Hand-over after the visit to the joint purchasing office of a group of electricity utilities.

Their workshops test and refurbish household meters. Each test bench needs a ball screw linear slide module that carries a tray of meters to a contact head and presses it home. The framework tender covers 500 modules a year for four years. We should aim at a price of 1,900 euros each, with motor but without servo drive.

Duty
- Level stroke 550 mm, payload 40 kg, 500 mm/s, continuous push 645 N. The contacts push back up to 100 mm above the tray's seat.
- Return to a point within 0.05 mm, from either side.
- 14 million strokes in ten years. Wear parts in standard sizes from more than one maker.
- Dropped sealing wire must not land on screw or guideways. A hand leaning on the body (100 N) must not stop the carriage.

Existing bench
- Bed: two rows of seven M6 threads, 30 mm apart, 100 mm pitch.
- Tray: six M6 clearance holes, two rows 114 mm apart, 51 mm pitch. Its seat may be at most 95 mm above the bed.
- A post stands 300 mm beyond the first bed holes. Beyond the last ones, 130 mm is free.
- Each side has 90 mm free from the centreline. From 115 mm beyond the first holes to the post, one side opens to 170 mm.
- The bench's servo drive feeds a 220 V, 400 W motor. Its leads carry M12 plugs for motor power and encoder, and M8 plugs for the end and reference switches.

Safety and service
- A broken or unplugged switch lead must read as a tripped switch. Exposed metal must be earthed.
- One fitter swaps the module in 30 minutes, working from above. Mass at most 20 kg.
- Indoor workshop, dry, some dust.

# The design

**What the push does to the guides**

The 40 kg tray weighs 392 N, or 98 N on each of four guide blocks when it is centred. The push matters more. I put the screw axis 40 mm above the bed and the tray seat at 85 mm, so the contacts push back up to 145 mm above the screw. With blocks 62 mm apart along the travel, 645 × 145 / 62 = 1,508 N, shared by two blocks. The worst block carries about 850 N. At the motor's 1,900 N peak it carries about 2.3 kN, against a rating of 11.4 kN.

**Carrying the tray around a closed roof**

A central post would need a slot along the top, right where wire offcuts fall. A sealing strip over that slot adds rollers and a wear part. The tray's screw rows are 114 mm apart, so the carriage can reach them outside a fixed cover instead. Two wings, 124 mm over both, come out through open side slots and rise past the cover. The cover is 98 mm wide and the rails end 42.5 mm from the centreline, so rails and screw lie under it.

The ball nut hangs between two size 15 rails, 70 mm apart, which keeps the seat low.

**Fitting the motor before the post**

The body starts 112.5 mm before the first bed holes, which leaves 187.5 mm up to the post. In line, the screw's bearings and locknut take 23 mm of that, the coupling 35 mm and the motor 100 mm. The 29.5 mm left is shorter than the motor's own 30 mm shaft, so the gearbox that the screw needs has no room. A 60 mm motor beside the 120 mm base would reach 120 mm from the centreline, where only 90 mm is free. A right-angle gearbox turns the motor into the open corner. The drive then ends 282 mm beyond the first holes, port screw included, and the motor reaches 150 mm sideways.

**Choosing ratio and lead together**

A 1:1 gearbox with a 10 mm lead gives the same speed and thrust as 2:1 with 20 mm. It would turn the screw at 3,000 rpm. Up to 680 mm of screw is free between the drive-end bearings and the nut. Counted as simply supported, its 13.6 mm core whirls at π/2 × 3.4 mm × 5,130 m/s / (680 mm)² = 59 Hz, or 3,550 rpm, and I want to stay below 80% of that. With 2:1 the screw turns at 1,500 rpm, and 1,500 × 20 mm gives 500 mm/s.

The motor gives 1.27 N m. Through gearbox and screw, each taken at 90%, the thrust is 1.27 × 2 × 0.9 × 2π / 0.02 × 0.9 = 646 N. At peak the gearbox delivers 3.8 × 2 × 0.9 = 6.8 N m. It is rated at 15 N m and the jaw coupling at 12.5 N m.

The price aim settles the screw: rolled, grade C7, not ground. Its nut is preloaded by oversize balls, so that reversing brings no play there. The gearbox's 6 arcmin amounts to 20 × 6 / 21,600 = 0.006 mm at the carriage.

**Holding the screw at one end only**

A pair of 7001 angular contact bearings at the drive end takes thrust both ways. A retainer presses their outer rings against a shoulder, and a locknut clamps the inner rings between two ground collars. The idle end runs in a 6000 bearing whose outer ring can slide, because the aluminium base grows more than the steel screw. Shims set that bearing's height, and cross slots let the nut centre its block sideways.

**Aluminium sections for the long pieces**

Base, cover and carriage are 6063-T6 extrusions. The base weighs about 4.2 kg. In steel the same section would weigh 12 kg and take the module past 20 kg. Milling it from solid would start from a 12.5 kg block, which the price doesn't allow, while 500 modules use some 400 m of section a year. The extrusions carry stock only where a tool must finish them. One tool cuts both rail seats in one holding, so they share their height.

The end blocks, cover bracket, housing and thick plates are milled from 6061-T6. Sheet brackets, top plate, flag, slot nuts and shims are cut by laser, which needs no tooling at this volume. Retainer, collars and locknut are turned from C45.

**Stopping at the ends**

The bumpers leave 577 mm of travel, 13.5 mm more than the working stroke at each end. The limit sensors trip 6.5 and 7.5 mm before contact, and the flag still blocks them at the bumper. A loaded crash at full speed and peak thrust should squeeze the bumpers 8.7 mm of 13.8 at the drive end and 10.4 mm of 13 at the idle end. These are estimates to be tested.

**Sensor and motor leads that stay still**

Three slot sensors clamp to a T-slot in the base wall and can be slid along it. Their outputs conduct while the beam is free, so a broken lead reads as a tripped limit. The leads lie in the same slot and run through a notch in the drive block to M8 sockets. Motor power and encoder end at M12 sockets on the same bracket. An earth wire joins bracket and base, with toothed washers that bite through the coatings. Anodising insulates, so the pieces made for the module are masked where they are screwed together, and the gearbox's coat is scraped off where it meets the housing. No sensor or motor lead moves with the carriage.

**Building and servicing it**

Rails, blocks and carriage go on first, then the screw with its nut. The drive block, bearing pair and retainer follow, then the idle block. The nut is tightened with the carriage at the drive end, where the screw centres it. The idle block is tightened with the carriage at its own end. Coupling, housing and the gearbox with its motor come next, then wiring, end plate and cover.

To swap a module, the fitter empties the 40 kg tray before lifting it off, pulls five plugs, lifts the cover and undoes fourteen M6 screws from above, sliding the carriage aside to reach those beneath it. Nut and blocks are greased with the cover off.

**Check against the brief**

The model that follows doesn't yet have the carriage's earth lead, the bench's guard or a remedy for the push, which awaits the utilities' answer. All three hold up its release.

- Stroke 550 mm: met, inside 577 mm.
- Speed 500 mm/s: met by calculation, at the motor's rated speed.
- Payload 40 kg: met on the guides. There is no brake, so the axis must stay level.
- Push 645 N: missed by calculation. The 646 N leaves nothing for guide and seal drag, so the continuous push will fall slightly short. At 500 mm/s it already takes 645 × 0.5 / 0.81 = 398 W of the motor's 400 W, so the utilities must say whether less push will do, or less speed with a higher gear ratio. The servo drive must then limit the peak torque, so that the bumpers still meet no more than 1,900 N.
- Return within 0.05 mm: to be tested.
- 14 million strokes, or 7,700 km: to be tested. With 142 N of preload added to the full push, the screw reaches (7,100 / 787)³ × 20 km = 14,700 km. The worst guide block reaches (11,400 / 850)³ × 50 km, or about 120,000 km. The life of the bearing pair and gearbox must still be confirmed.
- Standard wear parts: met for rails, nut pattern, bearings and seals. The screw's ends are machined to order. A second maker has yet to be found for it, and for a gearbox with the same fitting sizes.
- Dropped wire: met for wire falling straight down. A 4.5 mm gap between cover and wall lets pieces land outside the rails, and fine dust can enter the side slots. Whether dust or bouncing wire reaches the guideways must be tested before release; if so, the slots need brush strips.
- Hand load 100 N: to be tested. By calculation about 200 N at mid-span closes the 3 mm gap. A hand there is also in the way of the tray, at 500 mm/s and up to 1,900 N, so the bench needs a guard that stops the drive when opened. That protection is missed so far: the guard's reach and its switch have to be worked out with the utilities.
- Bed and tray holes: met, with two rows of seven 6.6 mm holes, 30 mm apart at 100 mm pitch, and two rows of three M6 threads, 114 mm apart at 51 mm pitch.
- Tray seat: met, 85 mm of the 95 mm allowed.
- Room: met, with 282 mm of 300 to the post side, 112.5 mm of 130 at the other end, 79 mm of 90 at the sides and 150 mm of 170 in the open corner.
- Supply and plugs: met in rating and size, with a 220 V, 400 W motor, two M12 and three M8 sockets. The utilities must still confirm that pins and encoder signals suit their leads and drive. Straight plugs stand upright, so a tray that overhangs the carriage by more than 40 mm at the drive end may need angled ones.
- Broken switch lead: met by the sensor wiring.
- Earthing: missed at the carriage, which rides on greased balls; elsewhere to be tested for continuity. The carriage needs a flexible earth lead that lasts 14 million strokes. Its path beside the body, its bends and its clamps have to be worked out.
- Swap in 30 minutes: to be tested. The motor's clamp port faces the post 18 mm away, so a motor is changed with the module off the bed.
- Mass: met, 15.1 kg of 20 kg by adding up the pieces.
- Price: not costed. The rolled screw, the extrusions and the catalogue gearbox serve it. Quotes have to be added up against the 1,900 euros before release.

design.py (build123d, millimetres) builds the pieces and their assembly, and ends with product, the parts list, where each made piece names the folder of its shop programs. Its other words: bodies: what moves as one, the first standing still; joins: how the copies of a body hold; joints: a tree, each at 0 in the pose drawn; flexible: thin and springy; stops: copies that meet at the end of a range; couples: gears, screws, belts and cables; cables: drawn only; order: each copy with the way it comes from, and how far; show: about six seconds of the product at work; stands: false if it is held, hung or bolted down; mounted: what a wall, door or bench holds; carries: the load of its use; yearly: how many are made in a year; spec: the ratings, loads, sizes and flows of such a product; drives: what moves each axis; tools: tool points with their payload; unit: two parts of one bought reducer or screw; tolerances: datums, sizes and fits that matter, by piece. Part 1 of 2:

FILE: design.py
"""Semi-enclosed ball screw slide, 120 wide, 550 stroke, with a right-angle servo drive.

X runs along the travel from the drive block's outer face; the sensors are on the -Y side.
"""
import math
from collections import namedtuple

from build123d import *


PX, NX, PY, NY, PZ, NZ = (1, 0, 0), (-1, 0, 0), (0, 1, 0), (0, -1, 0), (0, 0, 1), (0, 0, -1)
SIDES = (-1, 1)
UP = (Align.CENTER, Align.CENTER, Align.MIN)
DOWN = (Align.CENTER, Align.CENTER, Align.MAX)

# ---- Shop standards
PITCH = {3: 0.5, 4: 0.7, 5: 0.8, 6: 1, 10: 0.75, 12: 1, 16: 1.5}  # fine pitches from M10 up
CLEAR = {3: 3.4, 4: 4.5, 5: 5.5, 6: 6.6}
COUNTERBORE = {4: 7.5, 5: 9.5, 6: 11}
CAP_HEAD = {3: (5.5, 2.5), 4: (7, 3), 5: (8.5, 4), 6: (10, 5)}  # ISO 4762: head, key
BUTTON_HEAD = {3: (5.7, 1.65, 2), 4: (7.6, 2.2, 2.5), 5: (9.5, 2.75, 3), 6: (10.5, 3.3, 4)}  # ISO 7380: head, height, key
SUNK_HEAD = 6.72  # ISO 10642 M3
DRILL_POINT, CORE_RUN_OUT = 140, 2.5  # degrees; pitches drilled beyond a blind thread
REAM_STOCK = 0.2
LEAD_IN, EDGE_BREAK, PILOT_PLAY = 0.5, 0.3, 0.04
DOWEL_D, DOWEL_L, DOWEL_PRESS, DOWEL_SLOT_L = 4, 16, 0.02, 5
RUBBER_PRESS = 0.2  # oversize of a seal in its hole
CABLE_BEND = 3.2  # radius of a bend, in cable diameters

# ---- Base
AXIS_Z = 40  # screw and motor axes above the underside
BODY_L, BODY_W, BODY_H, PLATE_T = 825, 120, 80, 10
BASE_L = BODY_L - 2 * PLATE_T
HALF_W = BODY_W / 2
WALL_H, WALL_T = 48, 6.5
SLOT_Z, SLOT_MOUTH = 36, 3.4
SLOT_LIP, SLOT_DEPTH, SLOT_W = 1.5, 5, 8  # T-slot behind the side groove, for the slot nuts or three leads
FLOOR_T, CHANNEL_Y, SEAT_Z, SHOULDER_H = 8, 23, 27, 2  # floor and rail pedestals
DUCT_Y, DUCT_Z, DUCT_R = (32, 55), (4, 19), 2  # hollow of each pedestal
MOUNT_Y, MOUNT_PITCH, MOUNT_COUNT = 15, 100, 7  # holes for the machine's M6 screws, all between the bumpers

# ---- Guides: size 15 profile rails with low blocks
RAIL_Y, RAIL_X, RAIL_L, RAIL_W, RAIL_H, RAIL_WAIST = 35, 395, 720, 15, 15, 11
RAIL_PITCH, RAIL_COUNT, RAIL_SINK = 60, 12, 5.3
RAIL_FLOAT = 0.3  # the near rail lies against its shoulder, the far one is clocked to it
SHOULDER_Y = {-1: RAIL_Y + RAIL_W / 2, 1: RAIL_Y + RAIL_W / 2 + RAIL_FLOAT}
BLOCK_X, BLOCK_L, BLOCK_STEEL_L, BLOCK_W, BLOCK_H, BLOCK_GAP = 31, 61.4, 39.4, 34, 24, 4.3
BLOCK_PITCH, BLOCK_THREAD = 26, 5.5

# ---- Cover and end pieces
COVER_Y, COVER_EDGE_Z, COVER_KNEE_Z, COVER_FLAT_Y, COVER_R = 49, 62, 73, 31, 4
COVER_T, SKIRT_T = 3, 5
COVER_GAP, COVER_SLOT_L = 0.5, 6.5  # room at each end, and slots under the idle end's screws
COVER_SCREW_X, COVER_SCREW_Y = (17, 803), 24
SADDLE_Z, SADDLE_FLAT_Y, SADDLE_Y, SADDLE_KNEE_Z = BODY_H - COVER_T, 29, 40, 72.5  # what the cover lies on
END_KNEE_Z, NOTCH_W, NOTCH_DEPTH = 47, 4, 4
END_LOW, END_HIGH = (55, 24), (35, 68)  # y, z of the end plate's screws
BRACKET_L = 20  # cover bracket
DRIVE_CORNER = 6
BOSS_X, BOSS_FOOT, BOSS_KNEE_Z = 24, (14, 23), 46  # bearing boss under the cover
SPIGOT_D, SPIGOT_L = 48, 4
DRIVE_SCREWS = [(27, 6.5), (28, 21.5)]  # y, z of the M6 screws into the base
IDLE_X, IDLE_T, IDLE_FOOT_Y, IDLE_FOOT_Z = 767, 24, 42, 39
IDLE_Y, IDLE_TOP_Z, IDLE_BELLY = 32, 71, (17, 19)
IDLE_SCREW_X, IDLE_DOWEL_X, IDLE_SCREW_Y = 9, 19, 37
IDLE_RECESS = 5  # takes the nut's screw heads in a crash
FOOT_SHIM_T = 0.5  # picked at assembly to bring the idle bearing to the nut's height
SOLE_Z = SEAT_Z + FOOT_SHIM_T
# A loaded crash at full speed and peak thrust squeezes the drive end's bumpers 8.7 of 13.8 free, the idle end's 10.4 of 13
BUMPER_D, BUMPER_L, IDLE_BUMPER_L, BUMPER_STUD, BUMPER_AT = 16, 18, 23, 8, (24, 63)

# ---- Carriage
CARRIAGE_X, CARRIAGE_L = 290, 125
WING_Y, WING_T, WING_LOW_Z, WING_TOP_Z, WING_PITCH = 62, 10, 52.5, 85, 51
PAD_Z, PAD_Y = SEAT_Z + BLOCK_H, 52.5  # seats of the guide blocks
NECK_Z, NECK_Y, DECK_Z, DECK_Y = 59, 42, 69, 33  # the neck passes 3 under the cover's skirts
BLOCK_SCREW_Z = 54.5  # under the heads of the block screws
DATUM_Y, DATUM_H = RAIL_Y - BLOCK_W / 2, 6  # shoulder that the near blocks lie against
KEEL_Y, KEEL_Z, KEEL_BEVEL = 17.4, 16, 6  # nut housing between the blocks
KEEL_BORE, NUT_ROOM = 26, 0.5  # the nut has room to centre itself on the screw
SCALLOP_D, SCALLOP_DEPTH = 16, 4  # room for a grease gun's coupler behind the nut's nipple

# ---- Ball screw 16 x 20 with a DIN 69051 flanged nut, and its bearings
SCREW_D, LEAD, STARTS, BALL_D, BALL_CIRCLE = 16, 20, 2, 3.2, 16.8
WIPER_D, WIPER_T = 22, 3
NUT_D, NUT_L, NUT_FLANGE_D, NUT_FLANGE_T, NUT_FLATS, NUT_CIRCLE = 28, 45, 48, 10, 40, 38
NUT_ANGLES = (45, 90, 135, 225, 270, 315)
PORT_ANGLE, PORT_DEPTH, PORT_BORE = 67.5, 7, 3  # the standard's M6 grease port in the rim of the flange
Bearing = namedtuple("Bearing", "bore outer width ring")
FIXED, FLOATING = Bearing(12, 28, 8, 17.1), Bearing(10, 26, 8, 15.1)  # 7001, 6000
Clip = namedtuple("Clip", "groove t slot lug back hole gap")
CLIP_10 = Clip(9.6, 1, 1.1, 3.3, 1.8, 1.5, 2.4)  # DIN 471
SEAL_BORE, SEAL_D, SEAL_W = 15, 24, 5
COLLAR_L, COLLAR_PLAY = 10, 0.02
PAIR_X = -1  # outer face of the angular contact pair
PAIR_END_X = PAIR_X + 2 * FIXED.width
SCREW_X = PAIR_END_X + COLLAR_L  # the screw's shoulder
FLOAT_X = IDLE_X + (IDLE_T - FLOATING.width) / 2
THREAD_L, JOURNAL_L, LOCK_THREAD_L, STUB_D, STUB_L, TAIL_L = FLOAT_X - SCREW_X, 50, 14, 10, 26, 11
RETAINER_D, RETAINER_T, RETAINER_NOSE, RETAINER_CIRCLE = 46, 5, 4, 37  # the nose clamps the outer rings; the flange stays clear of the block
LOCKNUT_D, LOCKNUT_L, LOCKNUT_FLATS, LOCKNUT_FLAT_L = 24, 12, 21, 7
GRUB_L, PAD_D, PAD_L, PAD_OUT = 6, 1.9, 1.9, 0.9  # brass-tipped set screws of the locknut

# ---- Coupling housing and its plates
HOUSING_L, HOUSING_W, HOUSING_R = 106, 72, 1
STEP_L, STEP_DEPTH = 12, 3.5  # step across the top, next to the drive block
LID_X = -70  # middle of both plates
TOP_L, TOP_T, TOP_PITCH, LID_R = 68, 4, (54, 57), 2
SIDE_L, SIDE_H, SIDE_T, SIDE_PITCH = 58, 60, 8, (42, 45)
TOP_WINDOW, TOP_WINDOW_X, TOP_WINDOW_DEPTH = (54, 40), -66, 24
SIDE_WINDOW, SIDE_WINDOW_DEPTH, WINDOW_R = (44, 28), 18, 6
HOUSING_PITCH, HOUSING_SINK = (30, 56), 73  # M5 screws that go in from the gearbox end
COUPLING_X, COUPLING_D, COUPLING_L, HUB_L, JAW_FLOAT, HUB_SCREW_R = -75, 30, 35, 11, 1.5, 10.5

# ---- Right-angle servo gearbox, 60 frame: 50 pilot, four holes on a 70 circle, shaft 14 x 30. Sizes count from where its axes cross.
CASE_L, CASE_H, CASE_NEAR, CASE_FAR, CASE_R = 60, 64, -32, 50, 1
CASE_FACE = CASE_L / 2
APEX_X = -HOUSING_L - CASE_FACE
RATIO = 2
CASE_PILOT_D, CASE_PILOT_L, CASE_NOSE_D, CASE_NOSE_L, CASE_CIRCLE, CASE_SINK = 50, 5, 36, 12, 70, 23
OUTPUT_D, OUTPUT_L, OUTPUT_JOURNAL_D, INPUT_JOURNAL_D = 14, 30, 17, 20
WHEEL_R, WHEEL_TOE_R, WHEEL_BACK, GEAR_PLAY = 20, 14, 16, 0.1  # pitch cones of the bevel pair
CLAMP_Y, CLAMP_D, CLAMP_L, CLAMP_SCREW_R, CLAMP_ROOM_D, SHANK_D = 36.5, 35, 8, 12.5, 42, 17

# ---- Servo motor: 60 frame, 50 pilot, four holes on a 70 circle, shaft 14 x 30
MOTOR_W, MOTOR_L, MOTOR_BODY_L, MOTOR_FLANGE_T, MOTOR_CORNER_D, MOTOR_BEVEL = 60, 100, 79, 7, 80, 13
MOTOR_SHIELD_L, MOTOR_STACK_W, MOTOR_STACK_R, MOTOR_CAP_D, MOTOR_PAD_W = 9, 58, 22, 56, 28
MOTOR_PILOT_D, MOTOR_PILOT_L, MOTOR_CIRCLE, MOTOR_SHAFT_D, MOTOR_SHAFT_L = 50, 3, 70, 14, 30
ROTOR_D, ROTOR_L, ROTOR_Z = 32, 42, 20
OUTLETS, OUTLET_W, OUTLET_DROP = ((-7, 40), (7, 64)), 14, 34  # x, z of the power and encoder outlets underneath

# ---- Sensors, flag and wiring
SENSOR_X = (98, 130, 687)  # reverse limit, home, forward limit
SENSOR_T, SENSOR_W, SENSOR_Z, SENSOR_GAP, SENSOR_THROAT = 7, 14, (31, 51), 5, 9
SENSOR_EAR_L, SENSOR_EAR_H, SENSOR_EAR_T, SENSOR_PITCH, PLUG_H = 26, 7, 2.5, 19, 8  # mounting ears and plug
SENSOR_BRACKET, STRIP_R = (11, 10, 1), 1  # a plate that clamps each ear
SLOT_NUT = (28, 7.5, 3)
BEAM_Y = -HALF_W - SENSOR_W / 2
FLAG_T, FLAG_R, FLAG_L, FLAG_H, FLAG_Z, FLAG_PITCH, FLAG_SLOT = 1, 1, 80, 13, 73.5, 60, 10
BLADE_W, BLADE_STEP_Z, BLADE_TIP_Z = 26, 54, 44
LEAD_D, LEAD_LOOP = 2.5, 55  # each sensor lead has a loop to spare, so that its sensor can be slid along
LEAD_WAY_D = 9  # where the near T-slot runs on through the drive block
KEEPER_X, KEEPER_L, KEEPER_W, KEEPER_T = (20, 210, 415, 620), 15, 4.2, 0.6  # strips that keep the leads in the T-slot
PANEL_X, PANEL_L, PANEL_W, PANEL_H, PANEL_T, PANEL_R = -53, 104, 43, 25, 3, 3  # connector bracket
PANEL_SCREW_PITCH, PANEL_SCREW_Z, SOCKET_Y, SOCKET_PLAY, SOCKET_TAIL = 60, 19, 21, 0.3, 13
Socket = namedtuple("Socket", "plug thread flats nut")
M12, M8 = Socket(12, 16, 19, 2.8), Socket(8, 10, 12, 2.5)  # IEC 61076-2
MOTOR_SOCKET_X, SENSOR_SOCKET_X = (-40, -15), (6, 42, 24)  # on the bracket: power, encoder; the sensors in their order
EARTH_X, EARTH_Z, PANEL_EARTH_AT = 60, 24, (15, 35)  # M5 earth screws on the base's far wall and on the bracket
LUG_HOLE, LUG_W, LUG_T, LUG_L, LUG_TUBE, LUG_BORE, LUG_BARREL = 5.3, 8.5, 1.7, 20, 4.8, 3.1, 7
EARTH_WIRE_D, LOCK_WASHER_D, LOCK_WASHER_T = 4.2, 10, 0.6

# ---- Travel between the bumpers, from the carriage as it stands
TRAVEL = (BOSS_X + BUMPER_L + CARRIAGE_L / 2 - CARRIAGE_X, IDLE_X - IDLE_BUMPER_L - CARRIAGE_L / 2 - CARRIAGE_X)
STROKE, STROKE_START_X = 550, 118


def row(count, pitch, middle=0):
    return [middle + (i - (count - 1) / 2) * pitch for i in range(count)]


def grid(pitch):
    return [(a * pitch[0] / 2, b * pitch[1] / 2) for a, b in ((-1, -1), (1, -1), (1, 1), (-1, 1))]


def circle(diameter, angles=(45, 135, 225, 315)):
    return [(diameter / 2 * math.cos(math.radians(a)), diameter / 2 * math.sin(math.radians(a))) for a in angles]


def pair(x, y, z):
    return [(x, side * y, z) for side in SIDES]


def mirrored(half):
    """The other half of an outline; a corner is (u, v, radius)."""
    return [(-u, v, r) for u, v, r in reversed(half)]


def whole(half):
    return half + mirrored(half)


def rounded_box(size, radius, middle=(0, 0)):
    return [(middle[0] + u, middle[1] + v, radius) for u, v in grid(size)]


# ---- Outlines across the travel: corners (y, z, radius). The extrusions carry stock on the faces that are milled.
def base_outline(stock=0, under=0):
    def half(side):
        lip, back, shoulder = HALF_W - SLOT_LIP, HALF_W - SLOT_DEPTH, SHOULDER_Y[side] - stock
        slot = [(HALF_W, SLOT_MOUTH / 2), (lip, SLOT_MOUTH / 2), (lip, SLOT_W / 2), (back, SLOT_W / 2)]
        return [(HALF_W, -under, under), *[(y, SLOT_Z - h, 0.4) for y, h in slot], *[(y, SLOT_Z + h, 0.4) for y, h in reversed(slot)],
                (HALF_W, WALL_H, 2), (HALF_W - WALL_T, WALL_H, 0.5), (HALF_W - WALL_T, SEAT_Z + SHOULDER_H, 1),
                (shoulder, SEAT_Z + SHOULDER_H, stock), (shoulder, SEAT_Z + stock, stock), (CHANNEL_Y, SEAT_Z + stock, stock), (CHANNEL_Y, FLOOR_T, 2)]
    return half(1) + mirrored(half(-1))


def carriage_outline(stock=0):
    inner, pad, datum = WING_Y - WING_T, PAD_Z - stock, DATUM_Y + stock
    keel = [(KEEL_Y - KEEL_BEVEL, KEEL_Z, 2), (KEEL_Y, KEEL_Z + KEEL_BEVEL, 2)]
    shoulder = [(KEEL_Y, PAD_Z - DATUM_H, 0), (datum, PAD_Z - DATUM_H + datum - KEEL_Y, 0), (datum, pad, stock)]
    wing = [(PAD_Y, pad, stock), (PAD_Y, WING_LOW_Z, 0.5), (WING_Y, WING_LOW_Z, 0.5), (WING_Y, WING_TOP_Z + stock, stock), (inner, WING_TOP_Z + stock, stock),
            (inner, NECK_Z, 0.5), (NECK_Y, NECK_Z, 1), (DECK_Y, DECK_Z, 2)]
    return [*keel, (KEEL_Y, pad, stock), *wing, *mirrored(keel + shoulder + wing)]


def cover_outline():
    slope = math.atan2(BODY_H - COVER_KNEE_Z, COVER_Y - COVER_FLAT_Y)
    flat_y, skirt_y = COVER_FLAT_Y - COVER_T * math.tan(slope / 2), COVER_Y - SKIRT_T
    return whole([(flat_y, SADDLE_Z, COVER_R - COVER_T), (skirt_y, SADDLE_Z - (skirt_y - flat_y) * math.tan(slope), 2),
                  (skirt_y, COVER_EDGE_Z, 0.6), (COVER_Y, COVER_EDGE_Z, 0.6), (COVER_Y, COVER_KNEE_Z, COVER_R), (COVER_FLAT_Y, BODY_H, COVER_R)])


DUCT = [(DUCT_Y[0], DUCT_Z[0], DUCT_R), (DUCT_Y[1], DUCT_Z[0], DUCT_R), (DUCT_Y[1], DUCT_Z[1], DUCT_R), (DUCT_Y[0], DUCT_Z[1], DUCT_R)]
SADDLE = [(SADDLE_Y, SADDLE_KNEE_Z, 1), (SADDLE_FLAT_Y, SADDLE_Z, 1)]
END_OUTLINE = whole([(HALF_W, 0, 1), (HALF_W, END_KNEE_Z, COVER_R), (COVER_Y, COVER_KNEE_Z, COVER_R), (COVER_FLAT_Y, BODY_H, COVER_R)])
DRIVE_OUTLINE = whole([(HALF_W, 0, 1), (HALF_W, BODY_H - DRIVE_CORNER, COVER_R), (HALF_W - DRIVE_CORNER, BODY_H, COVER_R)])
BOSS_OUTLINE = whole([(*BOSS_FOOT, 4), (SADDLE_Y, BOSS_KNEE_Z, 4), *SADDLE])
BRACKET_OUTLINE = whole([(SADDLE_Y, COVER_EDGE_Z, 1), *SADDLE])
IDLE_OUTLINE = whole([(*IDLE_BELLY, 2), (IDLE_BELLY[0], SOLE_Z, 5.5), (IDLE_FOOT_Y, SOLE_Z, 0.5), (IDLE_FOOT_Y, IDLE_TOP_Z, 0.5)])

# ---- Holes, in each piece's own coordinates. out: the way their mouths face; head, sink: counterbore or countersink.
Holes = namedtuple("Holes", "name kind points out d depth through head sink", defaults=(False, 0, 0))
Bore = namedtuple("Bore", "name at out steps through", defaults=(False,))  # steps: (diameter, depth, whether it is a fit)
Slots = namedtuple("Slots", "name points out along d length depth")  # through, with round ends


def tapped(name, points, out, m, depth, through=False):
    return Holes(name, "tapped", points, out, m, depth, through)


def clearance(name, points, out, m, depth, sink=0):
    return Holes(name, "drilled", points, out, CLEAR[m], depth, True, COUNTERBORE[m] if sink else 0, sink)


def dowelled(points, out, depth, through=False, tight=False):
    return Holes("dowel holes", "reamed", points, out, DOWEL_D + (-DOWEL_PRESS if tight else DOWEL_PRESS), depth, through)


def dowel_slots(points, out, depth):
    return Slots("dowel slots", points, out, PY, DOWEL_D + DOWEL_PRESS, DOWEL_SLOT_L, depth)


DECK_T, DOWEL_IN = SEAT_Z - DUCT_Z[1], DOWEL_L / 2
BASE_X = PLATE_T
# Base
BASE_RAIL = tapped("rail screws", [(x, side * RAIL_Y, SEAT_Z) for side in SIDES for x in row(RAIL_COUNT, -side * RAIL_PITCH, RAIL_X - BASE_X)], PZ, 4, DECK_T, True)
BASE_MOUNT = clearance("mounting holes", [(x, side * MOUNT_Y, FLOOR_T) for side in SIDES for x in row(MOUNT_COUNT, -side * MOUNT_PITCH, BASE_L / 2)], PZ, 6, FLOOR_T, 3)
BASE_IDLE = tapped("idle block screws", pair(IDLE_X + IDLE_SCREW_X - BASE_X, IDLE_SCREW_Y, SEAT_Z), PZ, 5, DECK_T, True)
BASE_IDLE_DOWELS = dowelled(pair(IDLE_X + IDLE_DOWEL_X - BASE_X, IDLE_SCREW_Y, SEAT_Z), PZ, DECK_T, True, tight=True)
BASE_DRIVE = tapped("drive block screws", [p for at in DRIVE_SCREWS for p in pair(0, *at)], NX, 6, 14.5)
BASE_DOWELS = dowelled(pair(0, *END_LOW), NX, DOWEL_IN + 1, tight=True)
BASE_END = tapped("end plate screws", pair(BASE_L, *END_LOW), PX, 4, 12)
BASE_EARTH = tapped("earth screw", [(EARTH_X - BASE_X, HALF_W, EARTH_Z)], PY, 5, 10)
RAIL_HOLES = clearance("rail screws", [(x, 0, RAIL_H) for x in row(RAIL_COUNT, RAIL_PITCH)], PZ, 4, RAIL_H, RAIL_SINK)
# Cover, end plate and cover bracket
COVER_HOLES = clearance("cover screws", pair(COVER_SCREW_X[0] - BASE_X, COVER_SCREW_Y, BODY_H), PZ, 4, COVER_T)
COVER_SLOTS = Slots("screw slots", pair(COVER_SCREW_X[1] - BASE_X, COVER_SCREW_Y, SADDLE_Z), NZ, PX, CLEAR[4], COVER_SLOT_L, COVER_T)
END_HOLES = clearance("screw holes", pair(PLATE_T, *END_LOW) + pair(PLATE_T, *END_HIGH), PX, 4, PLATE_T, 4.5)
BRACKET_END = tapped("end plate screws", pair(0, *END_HIGH), PX, 4, 12)
BRACKET_COVER = tapped("cover screws", pair(COVER_SCREW_X[1] - BASE_X - BASE_L, COVER_SCREW_Y, SADDLE_Z), PZ, 4, 9)
# Drive block
DRIVE_BORE = Bore("bearing seat", (-SPIGOT_L, 0, AXIS_Z), NX, [(FIXED.outer, SPIGOT_L + PAIR_END_X, True), (SEAL_D, SPIGOT_L + BOSS_X, True)], True)
DRIVE_BASE = clearance("base screws", BASE_DRIVE.points, NX, 6, PLATE_T, 6.3)
DRIVE_RETAINER = tapped("retainer screws", [(-SPIGOT_L, y, AXIS_Z + z) for y, z in circle(RETAINER_CIRCLE)], NX, 4, 8)
DRIVE_LEADS = Holes("lead way", "drilled", [(0, SLOT_DEPTH - HALF_W, SLOT_Z)], NX, LEAD_WAY_D, PLATE_T, True)
DRIVE_DOWEL = dowelled(BASE_DOWELS.points[:1], NX, PLATE_T, True)
DRIVE_SLOT = dowel_slots(BASE_DOWELS.points[1:], NX, PLATE_T)
DRIVE_HOUSING_LOW = tapped("lower housing screws", pair(0, HOUSING_PITCH[0] / 2, AXIS_Z - HOUSING_PITCH[1] / 2), NX, 5, PLATE_T, True)
DRIVE_HOUSING_HIGH = tapped("upper housing screws", pair(0, HOUSING_PITCH[0] / 2, AXIS_Z + HOUSING_PITCH[1] / 2), NX, 5, 13.5)
DRIVE_BUMPERS = tapped("bumper studs", pair(BOSS_X, *BUMPER_AT), PX, 4, BUMPER_STUD + 1.5)
DRIVE_COVER = tapped("cover screws", pair(COVER_SCREW_X[0], COVER_SCREW_Y, SADDLE_Z), PZ, 4, 8.5)
# Idle block
IDLE_BORE = Bore("bearing seat", (0, 0, AXIS_Z), NX, [(NUT_FLANGE_D, IDLE_RECESS, False), (FLOATING.outer, IDLE_T, True)], True)
IDLE_BUMPERS = tapped("bumper studs", pair(0, *BUMPER_AT), NX, 4, BUMPER_STUD + 1.5)
IDLE_FEET = clearance("foot screws", pair(IDLE_SCREW_X, IDLE_SCREW_Y, IDLE_FOOT_Z), PZ, 5, IDLE_FOOT_Z - SOLE_Z)
IDLE_SLOTS = dowel_slots(pair(IDLE_DOWEL_X, IDLE_SCREW_Y, SOLE_Z), NZ, IDLE_FOOT_Z - SOLE_Z)
FOOT_SHIM_HOLES = [(IDLE_SCREW_X, 0, CLEAR[5]), (IDLE_DOWEL_X, 0, CLEAR[4])]
# Carriage
CARRIAGE_TOOL = tapped("tool face", [(x, side * (WING_Y - WING_T / 2), WING_TOP_Z) for side in SIDES for x in row(3, -side * WING_PITCH)], PZ, 6, 12)
CARRIAGE_FLAG = tapped("flag screws", [(x, -WING_Y, FLAG_Z) for x in row(2, FLAG_PITCH)], NY, 3, 6)
CARRIAGE_BLOCKS = clearance("block screws", [(x + u, y + v, DECK_Z) for x, y in grid((2 * BLOCK_X, 2 * RAIL_Y)) for u, v in grid((BLOCK_PITCH, BLOCK_PITCH))],
                            PZ, 4, DECK_Z - PAD_Z, DECK_Z - BLOCK_SCREW_Z)
CARRIAGE_BORE = Bore("nut room", (CARRIAGE_L / 2, 0, AXIS_Z), PX, [(NUT_D + NUT_ROOM, NUT_L + 1, False)])
SCALLOP_Y, SCALLOP_RISE = circle(NUT_FLANGE_D + SCALLOP_D, [PORT_ANGLE])[0]
CARRIAGE_SCALLOP = Bore("scallop for the grease gun", (CARRIAGE_L / 2, SCALLOP_Y, AXIS_Z + SCALLOP_RISE), PX, [(SCALLOP_D, SCALLOP_DEPTH, False)])
CARRIAGE_NUT = tapped("nut screws", [(CARRIAGE_L / 2, y, AXIS_Z + z) for y, z in circle(NUT_CIRCLE, NUT_ANGLES)], PX, 5, 11.5)
NUT_HOLES = clearance("nut screws", [(x, y, NUT_FLANGE_T) for x, y in circle(NUT_CIRCLE, NUT_ANGLES)], PZ, 5, NUT_FLANGE_T)
# Coupling housing and plates
HOUSING_BORE = Bore("pilot bores", (-HOUSING_L, 0, 0), NX, [(CASE_PILOT_D, CASE_PILOT_L + 1, True), (SPIGOT_D, HOUSING_L, True)], True)
HOUSING_BLOCK = clearance("drive block screws", [(-HOUSING_L, y, z) for y, z in grid(HOUSING_PITCH)], NX, 5, HOUSING_L, HOUSING_SINK)
HOUSING_TIES = tapped("gearbox screws", [(-HOUSING_L, y, z) for y, z in circle(CASE_CIRCLE)], NX, 5, 9.5)
HOUSING_TOP = tapped("top plate screws", [(LID_X + x, y, HOUSING_W / 2) for x, y in grid(TOP_PITCH)], PZ, 3, 7)
HOUSING_SIDE = tapped("side plate screws", [(LID_X + x, -HOUSING_W / 2, z) for x, z in grid(SIDE_PITCH)], NY, 5, 9)
HOUSING_PANEL = tapped("bracket screws", [(x, HOUSING_W / 2, PANEL_SCREW_Z) for x in row(2, PANEL_SCREW_PITCH, PANEL_X)], PY, 4, 8.5)
TOP_HOLES = Holes("screw holes", "countersunk", [(x, y, TOP_T) for x, y in grid(TOP_PITCH)], PZ, CLEAR[3], TOP_T, True, SUNK_HEAD)
SIDE_HOLES = clearance("screw holes", [(x, y, SIDE_T) for x, y in grid(SIDE_PITCH)], PZ, 5, SIDE_T, 5.3)
# Gearbox and small pieces
CASE_INPUT = Bore("motor seat", (0, CASE_FAR, 0), PY, [(MOTOR_PILOT_D, MOTOR_PILOT_L + 0.5, True), (CLAMP_ROOM_D, CASE_FAR - CLAMP_Y + 1, False),
                                                      (INPUT_JOURNAL_D + GEAR_PLAY, CASE_FAR, False)])
CASE_MOTOR = tapped("motor screws", [(x, CASE_FAR, z) for x, z in circle(MOTOR_CIRCLE)], PY, 5, 10.5)
CASE_TIES = clearance("gearbox screws", [(-CASE_FACE, y, z) for y, z in circle(CASE_CIRCLE)], NX, 5, CASE_L, CASE_SINK)
CASE_PORT = tapped("clamp port", [(-CASE_FACE, CLAMP_Y + CLAMP_L / 2, CLAMP_SCREW_R)], NX, 6, 15)
PANEL_EARTH = tapped("earth screw", [(*PANEL_EARTH_AT, 0)], PZ, 5, PANEL_T, True)
PANEL_HOLES = [(x, SOCKET_Y, size.thread + SOCKET_PLAY) for size, places in ((M12, MOTOR_SOCKET_X), (M8, SENSOR_SOCKET_X)) for x in places]
RETAINER_HOLES = clearance("screw holes", [(x, y, RETAINER_NOSE + RETAINER_T) for x, y in circle(RETAINER_CIRCLE)], PZ, 4, RETAINER_T)
LOCKNUT_HOLES = [tapped("grub screw", [(0, side * LOCKNUT_D / 2, LOCKNUT_L / 2)], (0, side, 0), 4, 7, True) for side in SIDES]
MOTOR_HOLES = clearance("motor screws", [(x, y, MOTOR_FLANGE_T) for x, y in circle(MOTOR_CIRCLE)], PZ, 5, MOTOR_FLANGE_T)
SLOT_NUT_HOLES = tapped("sensor screws", [(x, 0, SLOT_NUT[2]) for x in row(2, SENSOR_PITCH)], PZ, 3, SLOT_NUT[2], True)
SENSOR_HOLES = clearance("sensor screws", [(x, -SENSOR_EAR_T, 0) for x in row(2, SENSOR_PITCH)], NY, 3, SENSOR_EAR_T)


# ---- Features
def facing(point, way):
    """A place at point whose Z points along way."""
    return Plane(point, x_dir=PY if way[0] else PX, z_dir=way).location


def outline_sketch(corners, plane=Plane.XY):
    with BuildSketch(plane) as sketch:
        Polygon(*[(u, v) for u, v, r in corners], align=None)
        for u, v, r in corners:
            if r:
                fillet(sketch.vertices().sort_by_distance((u, v, 0))[0], r)
    return sketch.sketch


def turned(points):
    """Revolves a half section of (radius, z) about Z."""
    with BuildSketch(Plane.XZ) as section:
        Polygon(*points, align=None)
    revolve(section.sketch, Axis.Z)


def disc(diameter, low, high, mode=Mode.ADD):
    with Locations((0, 0, low)):
        Cylinder(diameter / 2, high - low, align=UP, mode=mode)


def lead_in(diameter, size=LEAD_IN):
    Cone(diameter / 2, diameter / 2 + size, size, align=DOWN, mode=Mode.SUBTRACT)


def pilot_drill(holes):
    """Diameter and full depth of the drill that goes in first."""
    if holes.kind == "tapped":
        return round(holes.d - PITCH[holes.d], 2), holes.depth + (0 if holes.through else CORE_RUN_OUT * PITCH[holes.d])
    if holes.kind == "reamed":
        return round(holes.d - REAM_STOCK, 1), holes.depth
    return holes.d, holes.depth


def point_length(diameter):
    return diameter / 2 / math.tan(math.radians(DRILL_POINT / 2))


def cut_holes(*patterns):
    for holes in patterns:
        core, core_depth = pilot_drill(holes)
        with Locations(*[facing(p, holes.out) for p in holes.points]):
            disc(holes.d, -holes.depth, 0, Mode.SUBTRACT)
            if holes.kind == "countersunk":
                lead_in(holes.d, (holes.head - holes.d) / 2)
            elif holes.head:
                disc(holes.head, -holes.sink, 0, Mode.SUBTRACT)
            if not holes.through:
                if core_depth > holes.depth:
                    disc(core, -core_depth, 0, Mode.SUBTRACT)
                with Locations((0, 0, -core_depth)):
                    Cone(0, core / 2, point_length(core), align=DOWN, mode=Mode.SUBTRACT)


def cut_slots(slots):
    for point in slots.points:
        with BuildSketch(Plane(point, x_dir=slots.along, z_dir=slots.out)) as sketch:
            SlotOverall(slots.length, slots.d)
        extrude(sketch.sketch, -slots.depth, mode=Mode.SUBTRACT)


def first_fit(bore):
    """Diameter, mouth and depth of the fit that has a lead-in; the shoulder behind it keeps its whole face."""
    mouths = [0, *(depth for _, depth, _ in bore.steps)]
    return [(diameter, mouth, depth) for (diameter, depth, fit), mouth in zip(bore.steps, mouths) if fit][:1]


def cut_bore(bore):
    with Locations(facing(bore.at, bore.out)):
        for diameter, depth, _ in bore.steps:
            disc(diameter, -depth, 0, Mode.SUBTRACT)
        if bore.through:
            with Locations(facing((0, 0, -depth), NZ)):
                lead_in(diameter)
        for diameter, mouth, _ in first_fit(bore):
            with Locations((0, 0, -mouth)):
                lead_in(diameter)


def cut_notches(sides):
    """The side grooves run out through an end piece."""
    with BuildSketch(Plane.YZ) as sketch:
        with Locations(*[(side * HALF_W, SLOT_Z) for side in sides]):
            SlotOverall(2 * NOTCH_DEPTH, NOTCH_W)
    extrude(sketch.sketch, PLATE_T, mode=Mode.SUBTRACT)


def hexagon(flats, low, high, mode=Mode.ADD):
    with BuildSketch(Plane.XY.offset(low)) as sketch:
        RegularPolygon(flats / 2, 6, major_radius=False)
    extrude(sketch.sketch, high - low, mode=mode)


def end_edges(part):
    """The circles at both ends of a round piece."""
    circles = part.edges().filter_by(GeomType.CIRCLE).group_by(Axis.Z)
    return circles[0] + circles[-1]


# ---- Made pieces
def make_base():
    with BuildPart() as base:
        extrude(outline_sketch(base_outline(), Plane.YZ), BASE_L, dir=PX)
        for duct in (DUCT, mirrored(DUCT)):
            extrude(outline_sketch(duct, Plane.YZ), BASE_L, dir=PX, mode=Mode.SUBTRACT)
        cut_holes(BASE_RAIL, BASE_MOUNT, BASE_IDLE, BASE_IDLE_DOWELS, BASE_DRIVE, BASE_DOWELS, BASE_END, BASE_EARTH)
    return base.part


def make_cover():
    with BuildPart() as cover:
        extrude(outline_sketch(cover_outline(), Plane.YZ.offset(COVER_GAP)), BASE_L - 2 * COVER_GAP, dir=PX)
        cut_holes(COVER_HOLES)
        cut_slots(COVER_SLOTS)
    return cover.part


def make_carriage():
    with BuildPart() as carriage:
        extrude(outline_sketch(carriage_outline(), Plane.YZ), CARRIAGE_L / 2, both=True)
        with Locations(facing((0, 0, AXIS_Z), PX)):
            Hole(KEEL_BORE / 2)
        cut_bore(CARRIAGE_BORE)
        cut_bore(CARRIAGE_SCALLOP)
        cut_holes(CARRIAGE_TOOL, CARRIAGE_FLAG, CARRIAGE_BLOCKS, CARRIAGE_NUT)
    return carriage.part


def make_drive_block():
    with BuildPart() as block:
        extrude(outline_sketch(DRIVE_OUTLINE, Plane.YZ), PLATE_T, dir=PX)
        extrude(outline_sketch(BOSS_OUTLINE, Plane.YZ), BOSS_X, dir=PX)
        with Locations(facing((0, 0, AXIS_Z), NX)):
            disc(SPIGOT_D - PILOT_PLAY, 0, SPIGOT_L)
        chamfer(block.faces().sort_by(Axis.X)[0].edges(), LEAD_IN)
        cut_bore(DRIVE_BORE)
        cut_holes(DRIVE_BASE, DRIVE_RETAINER, DRIVE_LEADS, DRIVE_DOWEL, DRIVE_HOUSING_LOW, DRIVE_HOUSING_HIGH, DRIVE_BUMPERS, DRIVE_COVER)
        cut_slots(DRIVE_SLOT)
        cut_notches(SIDES[:1])
    return block.part


def make_idle_block():
    with BuildPart() as block:
        extrude(outline_sketch(IDLE_OUTLINE, Plane.YZ), IDLE_T, dir=PX)
        with Locations(*pair(IDLE_T / 2, IDLE_FOOT_Y, IDLE_FOOT_Z)):  # steps over the feet
            Box(IDLE_T, 2 * (IDLE_FOOT_Y - IDLE_Y), IDLE_TOP_Z, align=UP, mode=Mode.SUBTRACT)
        cut_bore(IDLE_BORE)
        cut_holes(IDLE_BUMPERS, IDLE_FEET)
        cut_slots(IDLE_SLOTS)
    return block.part


def make_foot_shim():
    with BuildPart() as shim:
        with BuildSketch():
            RectangleRounded(IDLE_T, IDLE_FOOT_Y - IDLE_Y, STRIP_R, align=(Align.MIN, Align.CENTER))
            for x, y, diameter in FOOT_SHIM_HOLES:
                with Locations((x, y)):
                    Circle(diameter / 2, mode=Mode.SUBTRACT)
        extrude(amount=FOOT_SHIM_T)
    return shim.part


def make_end_plate():
    with BuildPart() as plate:
        extrude(outline_sketch(END_OUTLINE, Plane.YZ), PLATE_T, dir=PX)
        chamfer(plate.faces().sort_by(Axis.X)[-1].edges(), LEAD_IN)
        cut_notches(SIDES)
        cut_holes(END_HOLES)
    return plate.part


def make_cover_bracket():
    with BuildPart() as bracket:
        extrude(outline_sketch(BRACKET_OUTLINE, Plane.YZ), BRACKET_L, dir=NX)
        cut_holes(BRACKET_END, BRACKET_COVER)
    return bracket.part


def make_coupling_housing():
    with BuildPart() as housing:
        with BuildSketch(Plane.YZ):
            RectangleRounded(HOUSING_W, HOUSING_W, HOUSING_R)
        extrude(amount=-HOUSING_L)
        with Locations((-STEP_L / 2, 0, HOUSING_W / 2)):
            Box(STEP_L, HOUSING_W, STEP_DEPTH, align=DOWN, mode=Mode.SUBTRACT)
        cut_bore(HOUSING_BORE)
        with BuildSketch(facing((TOP_WINDOW_X, 0, HOUSING_W / 2), PZ)):
            RectangleRounded(*TOP_WINDOW, WINDOW_R)
        extrude(amount=-TOP_WINDOW_DEPTH, mode=Mode.SUBTRACT)
        with BuildSketch(facing((LID_X, -HOUSING_W / 2, 0), NY)):
            RectangleRounded(*SIDE_WINDOW, WINDOW_R)
        extrude(amount=-SIDE_WINDOW_DEPTH, mode=Mode.SUBTRACT)
        cut_holes(HOUSING_BLOCK, HOUSING_TIES, HOUSING_TOP, HOUSING_SIDE, HOUSING_PANEL)
    return housing.part


def make_top_plate():
    with BuildPart() as plate:
        with BuildSketch():
            RectangleRounded(TOP_L, HOUSING_W, LID_R)
        extrude(amount=TOP_T)
        cut_holes(TOP_HOLES)
    return plate.part


def make_side_plate():
    with BuildPart() as plate:
        with BuildSketch():
            RectangleRounded(SIDE_L, SIDE_H, LID_R)
        extrude(amount=SIDE_T)
        chamfer(plate.faces().sort_by(Axis.Z)[-1].edges(), LEAD_IN)
        cut_holes(SIDE_HOLES)
    return plate.part


def make_bearing_retainer():
    with BuildPart() as retainer:
        disc(FIXED.outer - PILOT_PLAY, 0, RETAINER_NOSE)
        disc(RETAINER_D, RETAINER_NOSE, RETAINER_NOSE + RETAINER_T)
        Hole(SEAL_D / 2)
        chamfer(end_edges(retainer), EDGE_BREAK)
        cut_holes(RETAINER_HOLES)
    return retainer.part


def make_spacer_collar():
    with BuildPart() as collar:
        disc(SEAL_BORE, 0, COLLAR_L)
        Hole((FIXED.bore + COLLAR_PLAY) / 2)
        chamfer(end_edges(collar), EDGE_BREAK)
    return collar.part


def make_locknut():
    with BuildPart() as nut:
        disc(LOCKNUT_D, 0, LOCKNUT_L)
        chamfer(end_edges(nut), LEAD_IN)
        Hole(FIXED.bore / 2)
        with Locations(*[(side * LOCKNUT_D / 2, 0, LOCKNUT_L) for side in SIDES]):  # spanner flats
            Box(LOCKNUT_D - LOCKNUT_FLATS, LOCKNUT_D, LOCKNUT_FLAT_L, align=DOWN, mode=Mode.SUBTRACT)
        cut_holes(*LOCKNUT_HOLES)
    return nut.part


BLADE_OUT = -BEAM_Y - WING_Y - FLAG_T / 2  # the blade's inner face, from the wing


def make_sensor_flag():
    top, step, tip, outer_r = FLAG_H / 2, BLADE_STEP_Z - FLAG_Z, BLADE_TIP_Z - FLAG_Z, FLAG_R + FLAG_T
    section = [(0, top, 0), (-FLAG_T, top, 0), (-FLAG_T, step + FLAG_T, FLAG_R), (-BLADE_OUT - FLAG_T, step + FLAG_T, outer_r),
               (-BLADE_OUT - FLAG_T, tip, 0), (-BLADE_OUT, tip, 0), (-BLADE_OUT, step, FLAG_R), (0, step, outer_r)]
    with BuildPart() as flag:
        with BuildSketch(Plane.XZ):
            RectangleRounded(FLAG_L, FLAG_H, FLAG_R)
            with GridLocations(FLAG_PITCH, 0, 2, 1):
                SlotOverall(FLAG_SLOT, CLEAR[3], mode=Mode.SUBTRACT)
        extrude(amount=FLAG_T)
        extrude(outline_sketch(section, Plane.YZ), BLADE_W / 2, both=True)
    return flag.part


def make_sensor_bracket():
    with BuildPart() as bracket:
        with BuildSketch():
            RectangleRounded(*SENSOR_BRACKET[:2], STRIP_R)
            Circle(CLEAR[3] / 2, mode=Mode.SUBTRACT)
        extrude(amount=SENSOR_BRACKET[2])
    return bracket.part


def make_slot_nut():
    with BuildPart() as nut:
        with BuildSketch():
            RectangleRounded(*SLOT_NUT[:2], STRIP_R)
        extrude(amount=SLOT_NUT[2])
        cut_holes(SLOT_NUT_HOLES)
    return nut.part


def make_connector_bracket():
    section = [(0, PANEL_H, 0), (0, -PANEL_T, PANEL_R + PANEL_T), (PANEL_W, -PANEL_T, 0), (PANEL_W, 0, 0), (PANEL_T, 0, PANEL_R), (PANEL_T, PANEL_H, 0)]
    with BuildPart() as bracket:
        extrude(outline_sketch(section, Plane.YZ), PANEL_L / 2, both=True)
        for x, y, diameter in PANEL_HOLES:
            with Locations((x, y, 0)):
                Hole(diameter / 2)
        cut_holes(PANEL_EARTH)
        with Locations(*[facing((x, 0, PANEL_SCREW_Z), PY) for x in row(2, PANEL_SCREW_PITCH)]):
            Hole(CLEAR[4] / 2)
    return bracket.part


# ---- Bought: guides and ball screw
def rail_outline(play=0):
    w, n, h = RAIL_W / 2 + play, RAIL_WAIST / 2 + play, RAIL_H
    return whole([(w, -play, 0), (w, 0.45 * h, 0), (n, 0.58 * h, 0), (n, 0.68 * h, 0), (w, 0.8 * h, 0), (w, 0.95 * h + play, 0), (w - 0.05 * h, h + play, 0)])


def make_rail():
    with BuildPart() as rail:
        extrude(outline_sketch(rail_outline(), Plane.YZ), RAIL_L / 2, both=True)
        cut_holes(RAIL_HOLES)
    return rail.part


def make_guide_block():
    with BuildPart() as block:
        with Locations((0, 0, BLOCK_GAP)):
            Box(BLOCK_STEEL_L, BLOCK_W, BLOCK_H - BLOCK_GAP, align=UP)
            chamfer(block.edges().filter_by(Axis.X).group_by(Axis.Z)[-1], LEAD_IN)
            Box(BLOCK_L, BLOCK_W - 1, BLOCK_H - BLOCK_GAP - 1, align=UP)  # end caps with seals
        with Locations(facing((BLOCK_L / 2, 0, BLOCK_H - 4.5), PX)):  # grease nipple
            disc(3, 0, 3)
            disc(4.5, 3, 5)
        extrude(outline_sketch(rail_outline(0.15), Plane.YZ), BLOCK_L, both=True, mode=Mode.SUBTRACT)
        with GridLocations(BLOCK_PITCH, BLOCK_PITCH, 2, 2):
            disc(4, BLOCK_H - BLOCK_THREAD, BLOCK_H, Mode.SUBTRACT)
    return block.part


def make_ball_screw():
    with BuildPart() as track:  # one turn of the ball track
        with BuildLine():
            Helix(LEAD, LEAD, BALL_CIRCLE / 2)
        with BuildSketch(Plane.XZ):
            with Locations((BALL_CIRCLE / 2, 0)):
                Circle(BALL_D / 2)
        sweep(is_frenet=True)
    with BuildPart() as screw:
        disc(SCREW_D, 0, THREAD_L)
        chamfer(end_edges(screw), LEAD_IN)
        with Locations(*[Pos(Z=z) * Rot(Z=45) for z in row(STARTS * int(THREAD_L / LEAD + 3), LEAD / STARTS, THREAD_L / 2)]):
            add(track.part, mode=Mode.SUBTRACT)
        disc(FIXED.bore, -JOURNAL_L, 0)
        chamfer(screw.faces().sort_by(Axis.Z)[0].edges(), LEAD_IN)
        disc(STUB_D, -JOURNAL_L - STUB_L, -JOURNAL_L)
        disc(FLOATING.bore, THREAD_L, THREAD_L + TAIL_L)
        chamfer(end_edges(screw), LEAD_IN)
        with BuildSketch(Plane.XY.offset(THREAD_L + FLOATING.width)):  # circlip groove
            Circle(FLOATING.bore)
            Circle(CLIP_10.groove / 2, mode=Mode.SUBTRACT)
        extrude(amount=CLIP_10.slot, mode=Mode.SUBTRACT)
        with BuildSketch(Plane.XY.offset(LOCK_THREAD_L - JOURNAL_L)):  # run-out of the locknut's thread
            Circle(FIXED.bore)
            Circle(FIXED.bore / 2 - 0.7 * PITCH[FIXED.bore], mode=Mode.SUBTRACT)
        extrude(amount=1.5 * PITCH[FIXED.bore], mode=Mode.SUBTRACT)
    return screw.part


NUT_PORT = Rot(Z=PORT_ANGLE) * facing((NUT_FLANGE_D / 2, 0, NUT_FLANGE_T / 2), PX)


def make_ball_nut():
    with BuildPart() as nut:
        with BuildSketch():
            Circle(NUT_FLANGE_D / 2)
            Rectangle(NUT_FLATS, NUT_FLANGE_D + 1, mode=Mode.INTERSECT)
        extrude(amount=NUT_FLANGE_T)
        disc(NUT_D - PILOT_PLAY / 2, -NUT_L, 0)
        chamfer(nut.faces().sort_by(Axis.Z)[0].edges(), 0.8)
        Hole(SCREW_D / 2)
        for z in (-NUT_L, NUT_FLANGE_T):  # wiper seats
            disc(WIPER_D, z - WIPER_T, z + WIPER_T, Mode.SUBTRACT)
        with Locations(NUT_PORT):
            disc(6, -PORT_DEPTH, 0, Mode.SUBTRACT)
            disc(PORT_BORE, -NUT_FLANGE_D / 2, 0, Mode.SUBTRACT)
        cut_holes(NUT_HOLES)
    return nut.part


def make_nut_wiper():
    with BuildPart() as wiper:
        disc(WIPER_D, 0, WIPER_T)
        chamfer(end_edges(wiper), EDGE_BREAK)
        Hole(SCREW_D / 2 + 0.05)
    return wiper.part


# ---- Bought: bearings, seals and circlip
def make_inner_ring(bearing):
    with BuildPart() as ring:
        disc(bearing.ring, 0, bearing.width)
        Hole(bearing.bore / 2)
        chamfer(ring.edges().filter_by(GeomType.CIRCLE).sort_by(SortBy.RADIUS)[:2], EDGE_BREAK)
    return ring.part


def make_outer_ring(bearing):
    """The outer ring with its balls and shields."""
    with BuildPart() as ring:
        disc(bearing.outer, 0, bearing.width)
        chamfer(end_edges(ring), EDGE_BREAK)
        Hole(bearing.ring / 2 + 0.05)
        for z in (0, bearing.width):
            disc(bearing.outer - 0.8 * (bearing.ring - bearing.bore), z - 0.4, z + 0.4, Mode.SUBTRACT)
    return ring.part


def make_shaft_seal(bore, outer):
    """The air side lies on z = 0; the lip is drawn as the shaft has widened it."""
    case = [(0.93, 0), (1, 0.1), (1, 0.9), (0.93, 1), (0.76, 1), (0.72, 0.95), (0.72, 0.28)]
    lip = [(0.3, 0.28), (0.25, 0.42), (0.36, 0.56), (0.36, 0.88), (0.3, 0.95), (0.23, 0.95), (0, 0.72), (0.2, 0.28), (0.22, 0)]
    with BuildPart() as seal:
        turned([(bore / 2 + a * (outer + RUBBER_PRESS - bore) / 2, b * SEAL_W) for a, b in case] + [(bore / 2 + a * SEAL_W, b * SEAL_W) for a, b in lip])
    return seal.part


def make_shaft_circlip(clip):
    inner, across = clip.groove / 2, clip.gap / 2 + clip.hole
    with BuildPart() as ring:
        with BuildSketch():
            with Locations((0, 0.2 * clip.back)):
                Circle(inner + 0.8 * clip.back)
            Rectangle(clip.gap + 4 * clip.hole, inner + 2 * clip.lug, align=(Align.CENTER, Align.MAX))
            Circle(inner + clip.lug, mode=Mode.INTERSECT)
            Circle(inner, mode=Mode.SUBTRACT)
            Rectangle(clip.gap, inner + 2 * clip.lug, align=(Align.CENTER, Align.MAX), mode=Mode.SUBTRACT)
            with Locations(*[(side * across, -math.sqrt((inner + clip.lug - clip.hole) ** 2 - across ** 2)) for side in SIDES]):
                Circle(clip.hole / 2, mode=Mode.SUBTRACT)
        extrude(amount=clip.t)
    return ring.part


def make_gearbox_case():
    with BuildPart() as case:
        with BuildSketch(Plane.YZ):
            with Locations(((CASE_NEAR + CASE_FAR) / 2, 0)):
                RectangleRounded(CASE_FAR - CASE_NEAR, CASE_H, CASE_R)
        extrude(amount=CASE_FACE, both=True)
        chamfer(case.faces().filter_by(Axis.X).edges(), LEAD_IN)
        with Locations(facing((CASE_FACE, 0, 0), PX)):
            disc(CASE_PILOT_D - PILOT_PLAY / 2, 0, CASE_PILOT_L)
            chamfer(case.faces().sort_by(Axis.X)[-1].edges(), LEAD_IN)
            disc(CASE_NOSE_D, 0, CASE_NOSE_L)
        cut_bore(CASE_INPUT)
        with Locations(facing((0, 0, 0), PX)):
            disc(2 * WHEEL_R + 1, -INPUT_JOURNAL_D / 2 - 1, WHEEL_BACK + GEAR_PLAY, Mode.SUBTRACT)
            disc(OUTPUT_JOURNAL_D + GEAR_PLAY, 0, CASE_FACE + CASE_NOSE_L, Mode.SUBTRACT)
        cut_holes(CASE_MOTOR, CASE_TIES, CASE_PORT)
    return case.part


def make_output_shaft():
    cone, shoulder = [(r - GEAR_PLAY, r / RATIO + GEAR_PLAY) for r in (WHEEL_TOE_R, WHEEL_R)], CASE_FACE + CASE_NOSE_L
    with BuildPart() as shaft:
        turned([(0, cone[0][1]), *cone, (cone[1][0], WHEEL_BACK), (0, WHEEL_BACK)])
        disc(OUTPUT_JOURNAL_D, WHEEL_BACK, shoulder)
        disc(OUTPUT_D, shoulder, shoulder + OUTPUT_L)
        chamfer(shaft.faces().sort_by(Axis.Z)[-1].edges(), LEAD_IN)
    return shaft.part


def make_input_shaft():
    end = CLAMP_Y + CLAMP_L
    with BuildPart() as shaft:
        turned([(0, WHEEL_TOE_R), *[(r / RATIO, r) for r in (WHEEL_TOE_R, WHEEL_R)], (0, WHEEL_R)])
        disc(INPUT_JOURNAL_D, WHEEL_R, CLAMP_Y - 3)
        disc(SHANK_D, WHEEL_R, end)
        disc(MOTOR_SHAFT_D, CASE_FAR - MOTOR_SHAFT_L - 1, end, Mode.SUBTRACT)
        chamfer(shaft.faces().sort_by(Axis.Z)[-1].edges(), EDGE_BREAK)
        with Locations((0, 0, end)):  # slits under the clamp collar
            Box(CLAMP_D, 1, CLAMP_L + 2, align=DOWN, mode=Mode.SUBTRACT)
            Box(1, CLAMP_D, CLAMP_L + 2, align=DOWN, mode=Mode.SUBTRACT)
    return shaft.part


# ---- Bought: the gearbox's clamp collar, and the jaw coupling
CLAMP_SEAT = 4  # from the slit to the face under a clamp screw's head


def clamp_slit(length, screw_r, m):
    """A slit toward +X with a screw across it, its head toward +Y."""
    Box(2 * screw_r, 1, length, align=(Align.MIN, Align.CENTER, Align.MIN), mode=Mode.SUBTRACT)
    with Locations(facing((screw_r, 0, length / 2), PY)):
        disc(m, -2 * screw_r, 0, Mode.SUBTRACT)
        disc(CLEAR[m], 0, CLAMP_SEAT, Mode.SUBTRACT)
        disc(CAP_HEAD[m][0] + 0.3, CLAMP_SEAT, 2 * screw_r, Mode.SUBTRACT)


def make_clamp_collar():
    with BuildPart() as collar:
        disc(CLAMP_D, 0, CLAMP_L)
        Hole(SHANK_D / 2)
        chamfer(end_edges(collar), EDGE_BREAK)
        clamp_slit(CLAMP_L, CLAMP_SCREW_R, 4)
    return collar.part


def jaw_sketch(z, count, start, hollow):
    """Sectors of 45 degrees round the coupling's axis."""
    with BuildSketch(Plane.XY.offset(z)) as sketch:
        with PolarLocations(0, count, start_angle=start):
            Polygon((0, 0), *circle(2 * COUPLING_D, (-22.5, 22.5)), align=None)
        Circle(hollow / 2, mode=Mode.SUBTRACT)
        Circle(COUPLING_D / 2, mode=Mode.INTERSECT)
    return sketch.sketch


def make_coupling_hub(bore):
    with BuildPart() as hub:
        disc(COUPLING_D, 0, HUB_L)
        Hole(bore / 2)
        chamfer(hub.faces().sort_by(Axis.Z)[0].edges(), LEAD_IN)
        clamp_slit(HUB_L, HUB_SCREW_R, 4)
        extrude(jaw_sketch(HUB_L, 2, 45, 16), COUPLING_L - 2 * HUB_L - JAW_FLOAT)
    return hub.part


def make_coupling_spider():
    with BuildPart() as spider:
        extrude(jaw_sketch(0.5, 4, 0, 12), COUPLING_L - 2 * HUB_L - 1)
        disc(15.5, 0.5, COUPLING_L - 2 * HUB_L - 0.5)
        with PolarLocations(HUB_SCREW_R + 1, 4, start_angle=10):  # pips that space it from the hubs
            disc(2, 0, COUPLING_L - 2 * HUB_L)
        Hole(4)
    return spider.part

# ---- Bought: servo motor. Its flange lies on z = 0, its body above, its underside toward +Y.
def make_motor_stator():
    with BuildPart() as motor:
        with BuildSketch() as body:
            Rectangle(MOTOR_W, MOTOR_W)
            chamfer(body.vertices(), MOTOR_BEVEL)
            with Locations(*circle(MOTOR_CIRCLE)):  # flutes for the screws and their key
                Circle(5, mode=Mode.SUBTRACT)
        extrude(amount=MOTOR_BODY_L)
        with BuildSketch():  # the rear shield stands proud of the stack
            Circle(MOTOR_W)
            RectangleRounded(MOTOR_STACK_W, MOTOR_STACK_W, MOTOR_STACK_R, mode=Mode.SUBTRACT)
        extrude(amount=MOTOR_BODY_L - MOTOR_SHIELD_L, mode=Mode.SUBTRACT)
        with BuildSketch(Plane.XY.offset(MOTOR_FLANGE_T + MOTOR_SHIELD_L)):  # seam of the front shield
            Circle(MOTOR_W)
            RectangleRounded(MOTOR_STACK_W - 1, MOTOR_STACK_W - 1, MOTOR_STACK_R, mode=Mode.SUBTRACT)
        extrude(amount=0.5, both=True, mode=Mode.SUBTRACT)
        with BuildSketch():
            Rectangle(MOTOR_W, MOTOR_W)
            Circle(MOTOR_CORNER_D / 2, mode=Mode.INTERSECT)
        extrude(amount=MOTOR_FLANGE_T)
        disc(MOTOR_CAP_D, MOTOR_BODY_L, MOTOR_L)  # encoder cap
        fillet(motor.faces().sort_by(Axis.Z)[-1].edges(), 3)
        with BuildSketch(Plane.XY.offset(MOTOR_BODY_L)):  # flat pad on top of the cap
            RectangleRounded(MOTOR_PAD_W, MOTOR_CAP_D / 2 + 0.5, 2, align=(Align.CENTER, Align.MAX))
        extrude(amount=MOTOR_L - MOTOR_BODY_L - 1)
        disc(MOTOR_PILOT_D - PILOT_PLAY / 2, -MOTOR_PILOT_L, 0)
        chamfer(motor.faces().sort_by(Axis.Z)[0].edges(), EDGE_BREAK)
        with Locations(*[(x, OUTLET_DROP + 4, z) for x, z in OUTLETS]):
            Box(OUTLET_W, 15, OUTLET_W, align=(Align.CENTER, Align.MAX, Align.CENTER))
        disc(MOTOR_SHAFT_D + 0.1, -MOTOR_PILOT_L, MOTOR_BODY_L, Mode.SUBTRACT)
        disc(ROTOR_D + 1, ROTOR_Z - 0.1, ROTOR_Z + ROTOR_L + 0.1, Mode.SUBTRACT)
        cut_holes(MOTOR_HOLES)
    return motor.part


def make_motor_rotor():
    with BuildPart() as rotor:
        disc(MOTOR_SHAFT_D, -MOTOR_SHAFT_L, MOTOR_BODY_L - 1)
        chamfer(end_edges(rotor), LEAD_IN)
        disc(ROTOR_D, ROTOR_Z, ROTOR_Z + ROTOR_L)
    return rotor.part


# ---- Bought: sensors and connectors. A sensor's origin lies on its back, between its screws.
def plug_tongue(mode, grip=0):
    """The keyed tongue that carries the sensor's contacts."""
    with Locations((0, -SENSOR_W / 2, SENSOR_Z[0] - SLOT_Z)):
        Box(2 + grip, 10 + grip, 5, align=DOWN, mode=mode)
        with Locations((1, 3, 0)):
            Box(2, 1.5, 5, align=DOWN, mode=mode)


def make_slot_sensor():
    low, high = (z - SLOT_Z for z in SENSOR_Z)
    with BuildPart() as sensor:
        with Locations((0, -SENSOR_W / 2, high)):
            Box(SENSOR_T, SENSOR_W, high - low, align=DOWN)
            chamfer(sensor.edges().filter_by(Axis.X).group_by(Axis.Z)[-1], 0.8)
            Box(SENSOR_T, SENSOR_GAP, SENSOR_THROAT, align=DOWN, mode=Mode.SUBTRACT)
        with BuildSketch(Plane.XZ):
            SlotOverall(SENSOR_EAR_L, SENSOR_EAR_H)
        extrude(amount=SENSOR_EAR_T)
        plug_tongue(Mode.ADD, 0.04)
        cut_holes(SENSOR_HOLES)
    return sensor.part


def make_sensor_plug():
    with BuildPart() as plug:
        with Locations((0, -SENSOR_W / 2, SENSOR_Z[0] - SLOT_Z)):
            Box(SENSOR_T - 0.5, SENSOR_W - 0.5, PLUG_H, align=DOWN)
        chamfer(plug.faces().sort_by(Axis.Z)[0].edges(), 0.8)
        plug_tongue(Mode.SUBTRACT)
    return plug.part


def make_lead_keeper():
    """Its cap lies on the base's wall at z = 0; its barbs catch behind the lips of the T-slot."""
    stem, barb = SLOT_MOUTH / 2, KEEPER_W / 2
    section = whole([(stem - 0.2, -SLOT_LIP - KEEPER_T, 0), (barb, -SLOT_LIP, 0), (stem, -SLOT_LIP, 0), (stem, 0, 0), (barb + 0.4, 0, 0), (barb, KEEPER_T, 0)])
    with BuildPart() as keeper:
        extrude(outline_sketch(section, Plane.YZ), KEEPER_L / 2, both=True)
    return keeper.part


def socket_mouth(plug, low, high, pins):
    """The keyed mouth of a round socket to IEC 61076-2."""
    disc(plug, low, high)
    disc(plug - 2, low + 1, high, Mode.SUBTRACT)
    with PolarLocations(plug / 5, pins):
        disc(0.8, low, high - 1.5)
    with Locations((0, plug / 2 - 1, low)):
        Box(1, 1.2, high - low, align=UP)


def make_lead_socket(size, pins):
    """Comes through the bracket from below; its nut seats on z = 0."""
    with BuildPart() as socket:
        hexagon(size.flats, -PANEL_T - 3, -PANEL_T)
        disc(size.thread, -PANEL_T, 4)
        disc(size.thread - 2, -SOCKET_TAIL, -PANEL_T)  # moulded over the terminals and the lead's jacket
        socket_mouth(size.plug, 4, 12, pins)
    return socket.part


def make_socket_nut(size):
    with BuildPart() as nut:
        hexagon(size.flats, 0, size.nut)
        Hole(size.thread / 2)
    return nut.part


LUG_END = LUG_L - LUG_W / 2


def make_earth_lug():
    with BuildPart() as lug:
        with BuildSketch():
            Circle(LUG_W / 2)
            Rectangle(LUG_W / 2 + 0.1, LUG_W, align=(Align.MIN, Align.CENTER))
            Circle(LUG_HOLE / 2, mode=Mode.SUBTRACT)
        extrude(amount=LUG_T)
        with BuildSketch(Plane.YZ.offset(LUG_W / 2)):  # the flat palm opens into the crimp barrel
            RectangleRounded(LUG_W, LUG_T, 0.2 * LUG_T, align=(Align.CENTER, Align.MIN))
        with BuildSketch(Plane.YZ.offset(LUG_END - LUG_BARREL)):
            RectangleRounded(LUG_TUBE, LUG_TUBE, LUG_TUBE / 2 - 0.02, align=(Align.CENTER, Align.MIN))
        loft()
        with Locations(facing((LUG_END, 0, LUG_TUBE / 2), NX)):
            disc(LUG_TUBE, 0, LUG_BARREL)
            disc(LUG_BORE, 0, LUG_BARREL - 0.5, Mode.SUBTRACT)
    return lug.part


def make_lock_washer():
    with BuildPart() as washer:
        with BuildSketch():
            Circle(LOCK_WASHER_D / 2)
            Circle(LUG_HOLE / 2, mode=Mode.SUBTRACT)
            with PolarLocations(LOCK_WASHER_D / 2, 8):
                Rectangle(2, 1.2, mode=Mode.SUBTRACT)
        extrude(amount=LOCK_WASHER_T)
    return washer.part


# ---- Bought: small parts
def make_bumper(length):
    with BuildPart() as bumper:
        disc(BUMPER_D, 0, length)
        fillet(bumper.faces().sort_by(Axis.Z)[-1].edges(), 2)
        disc(4, -BUMPER_STUD, 0)
    return bumper.part
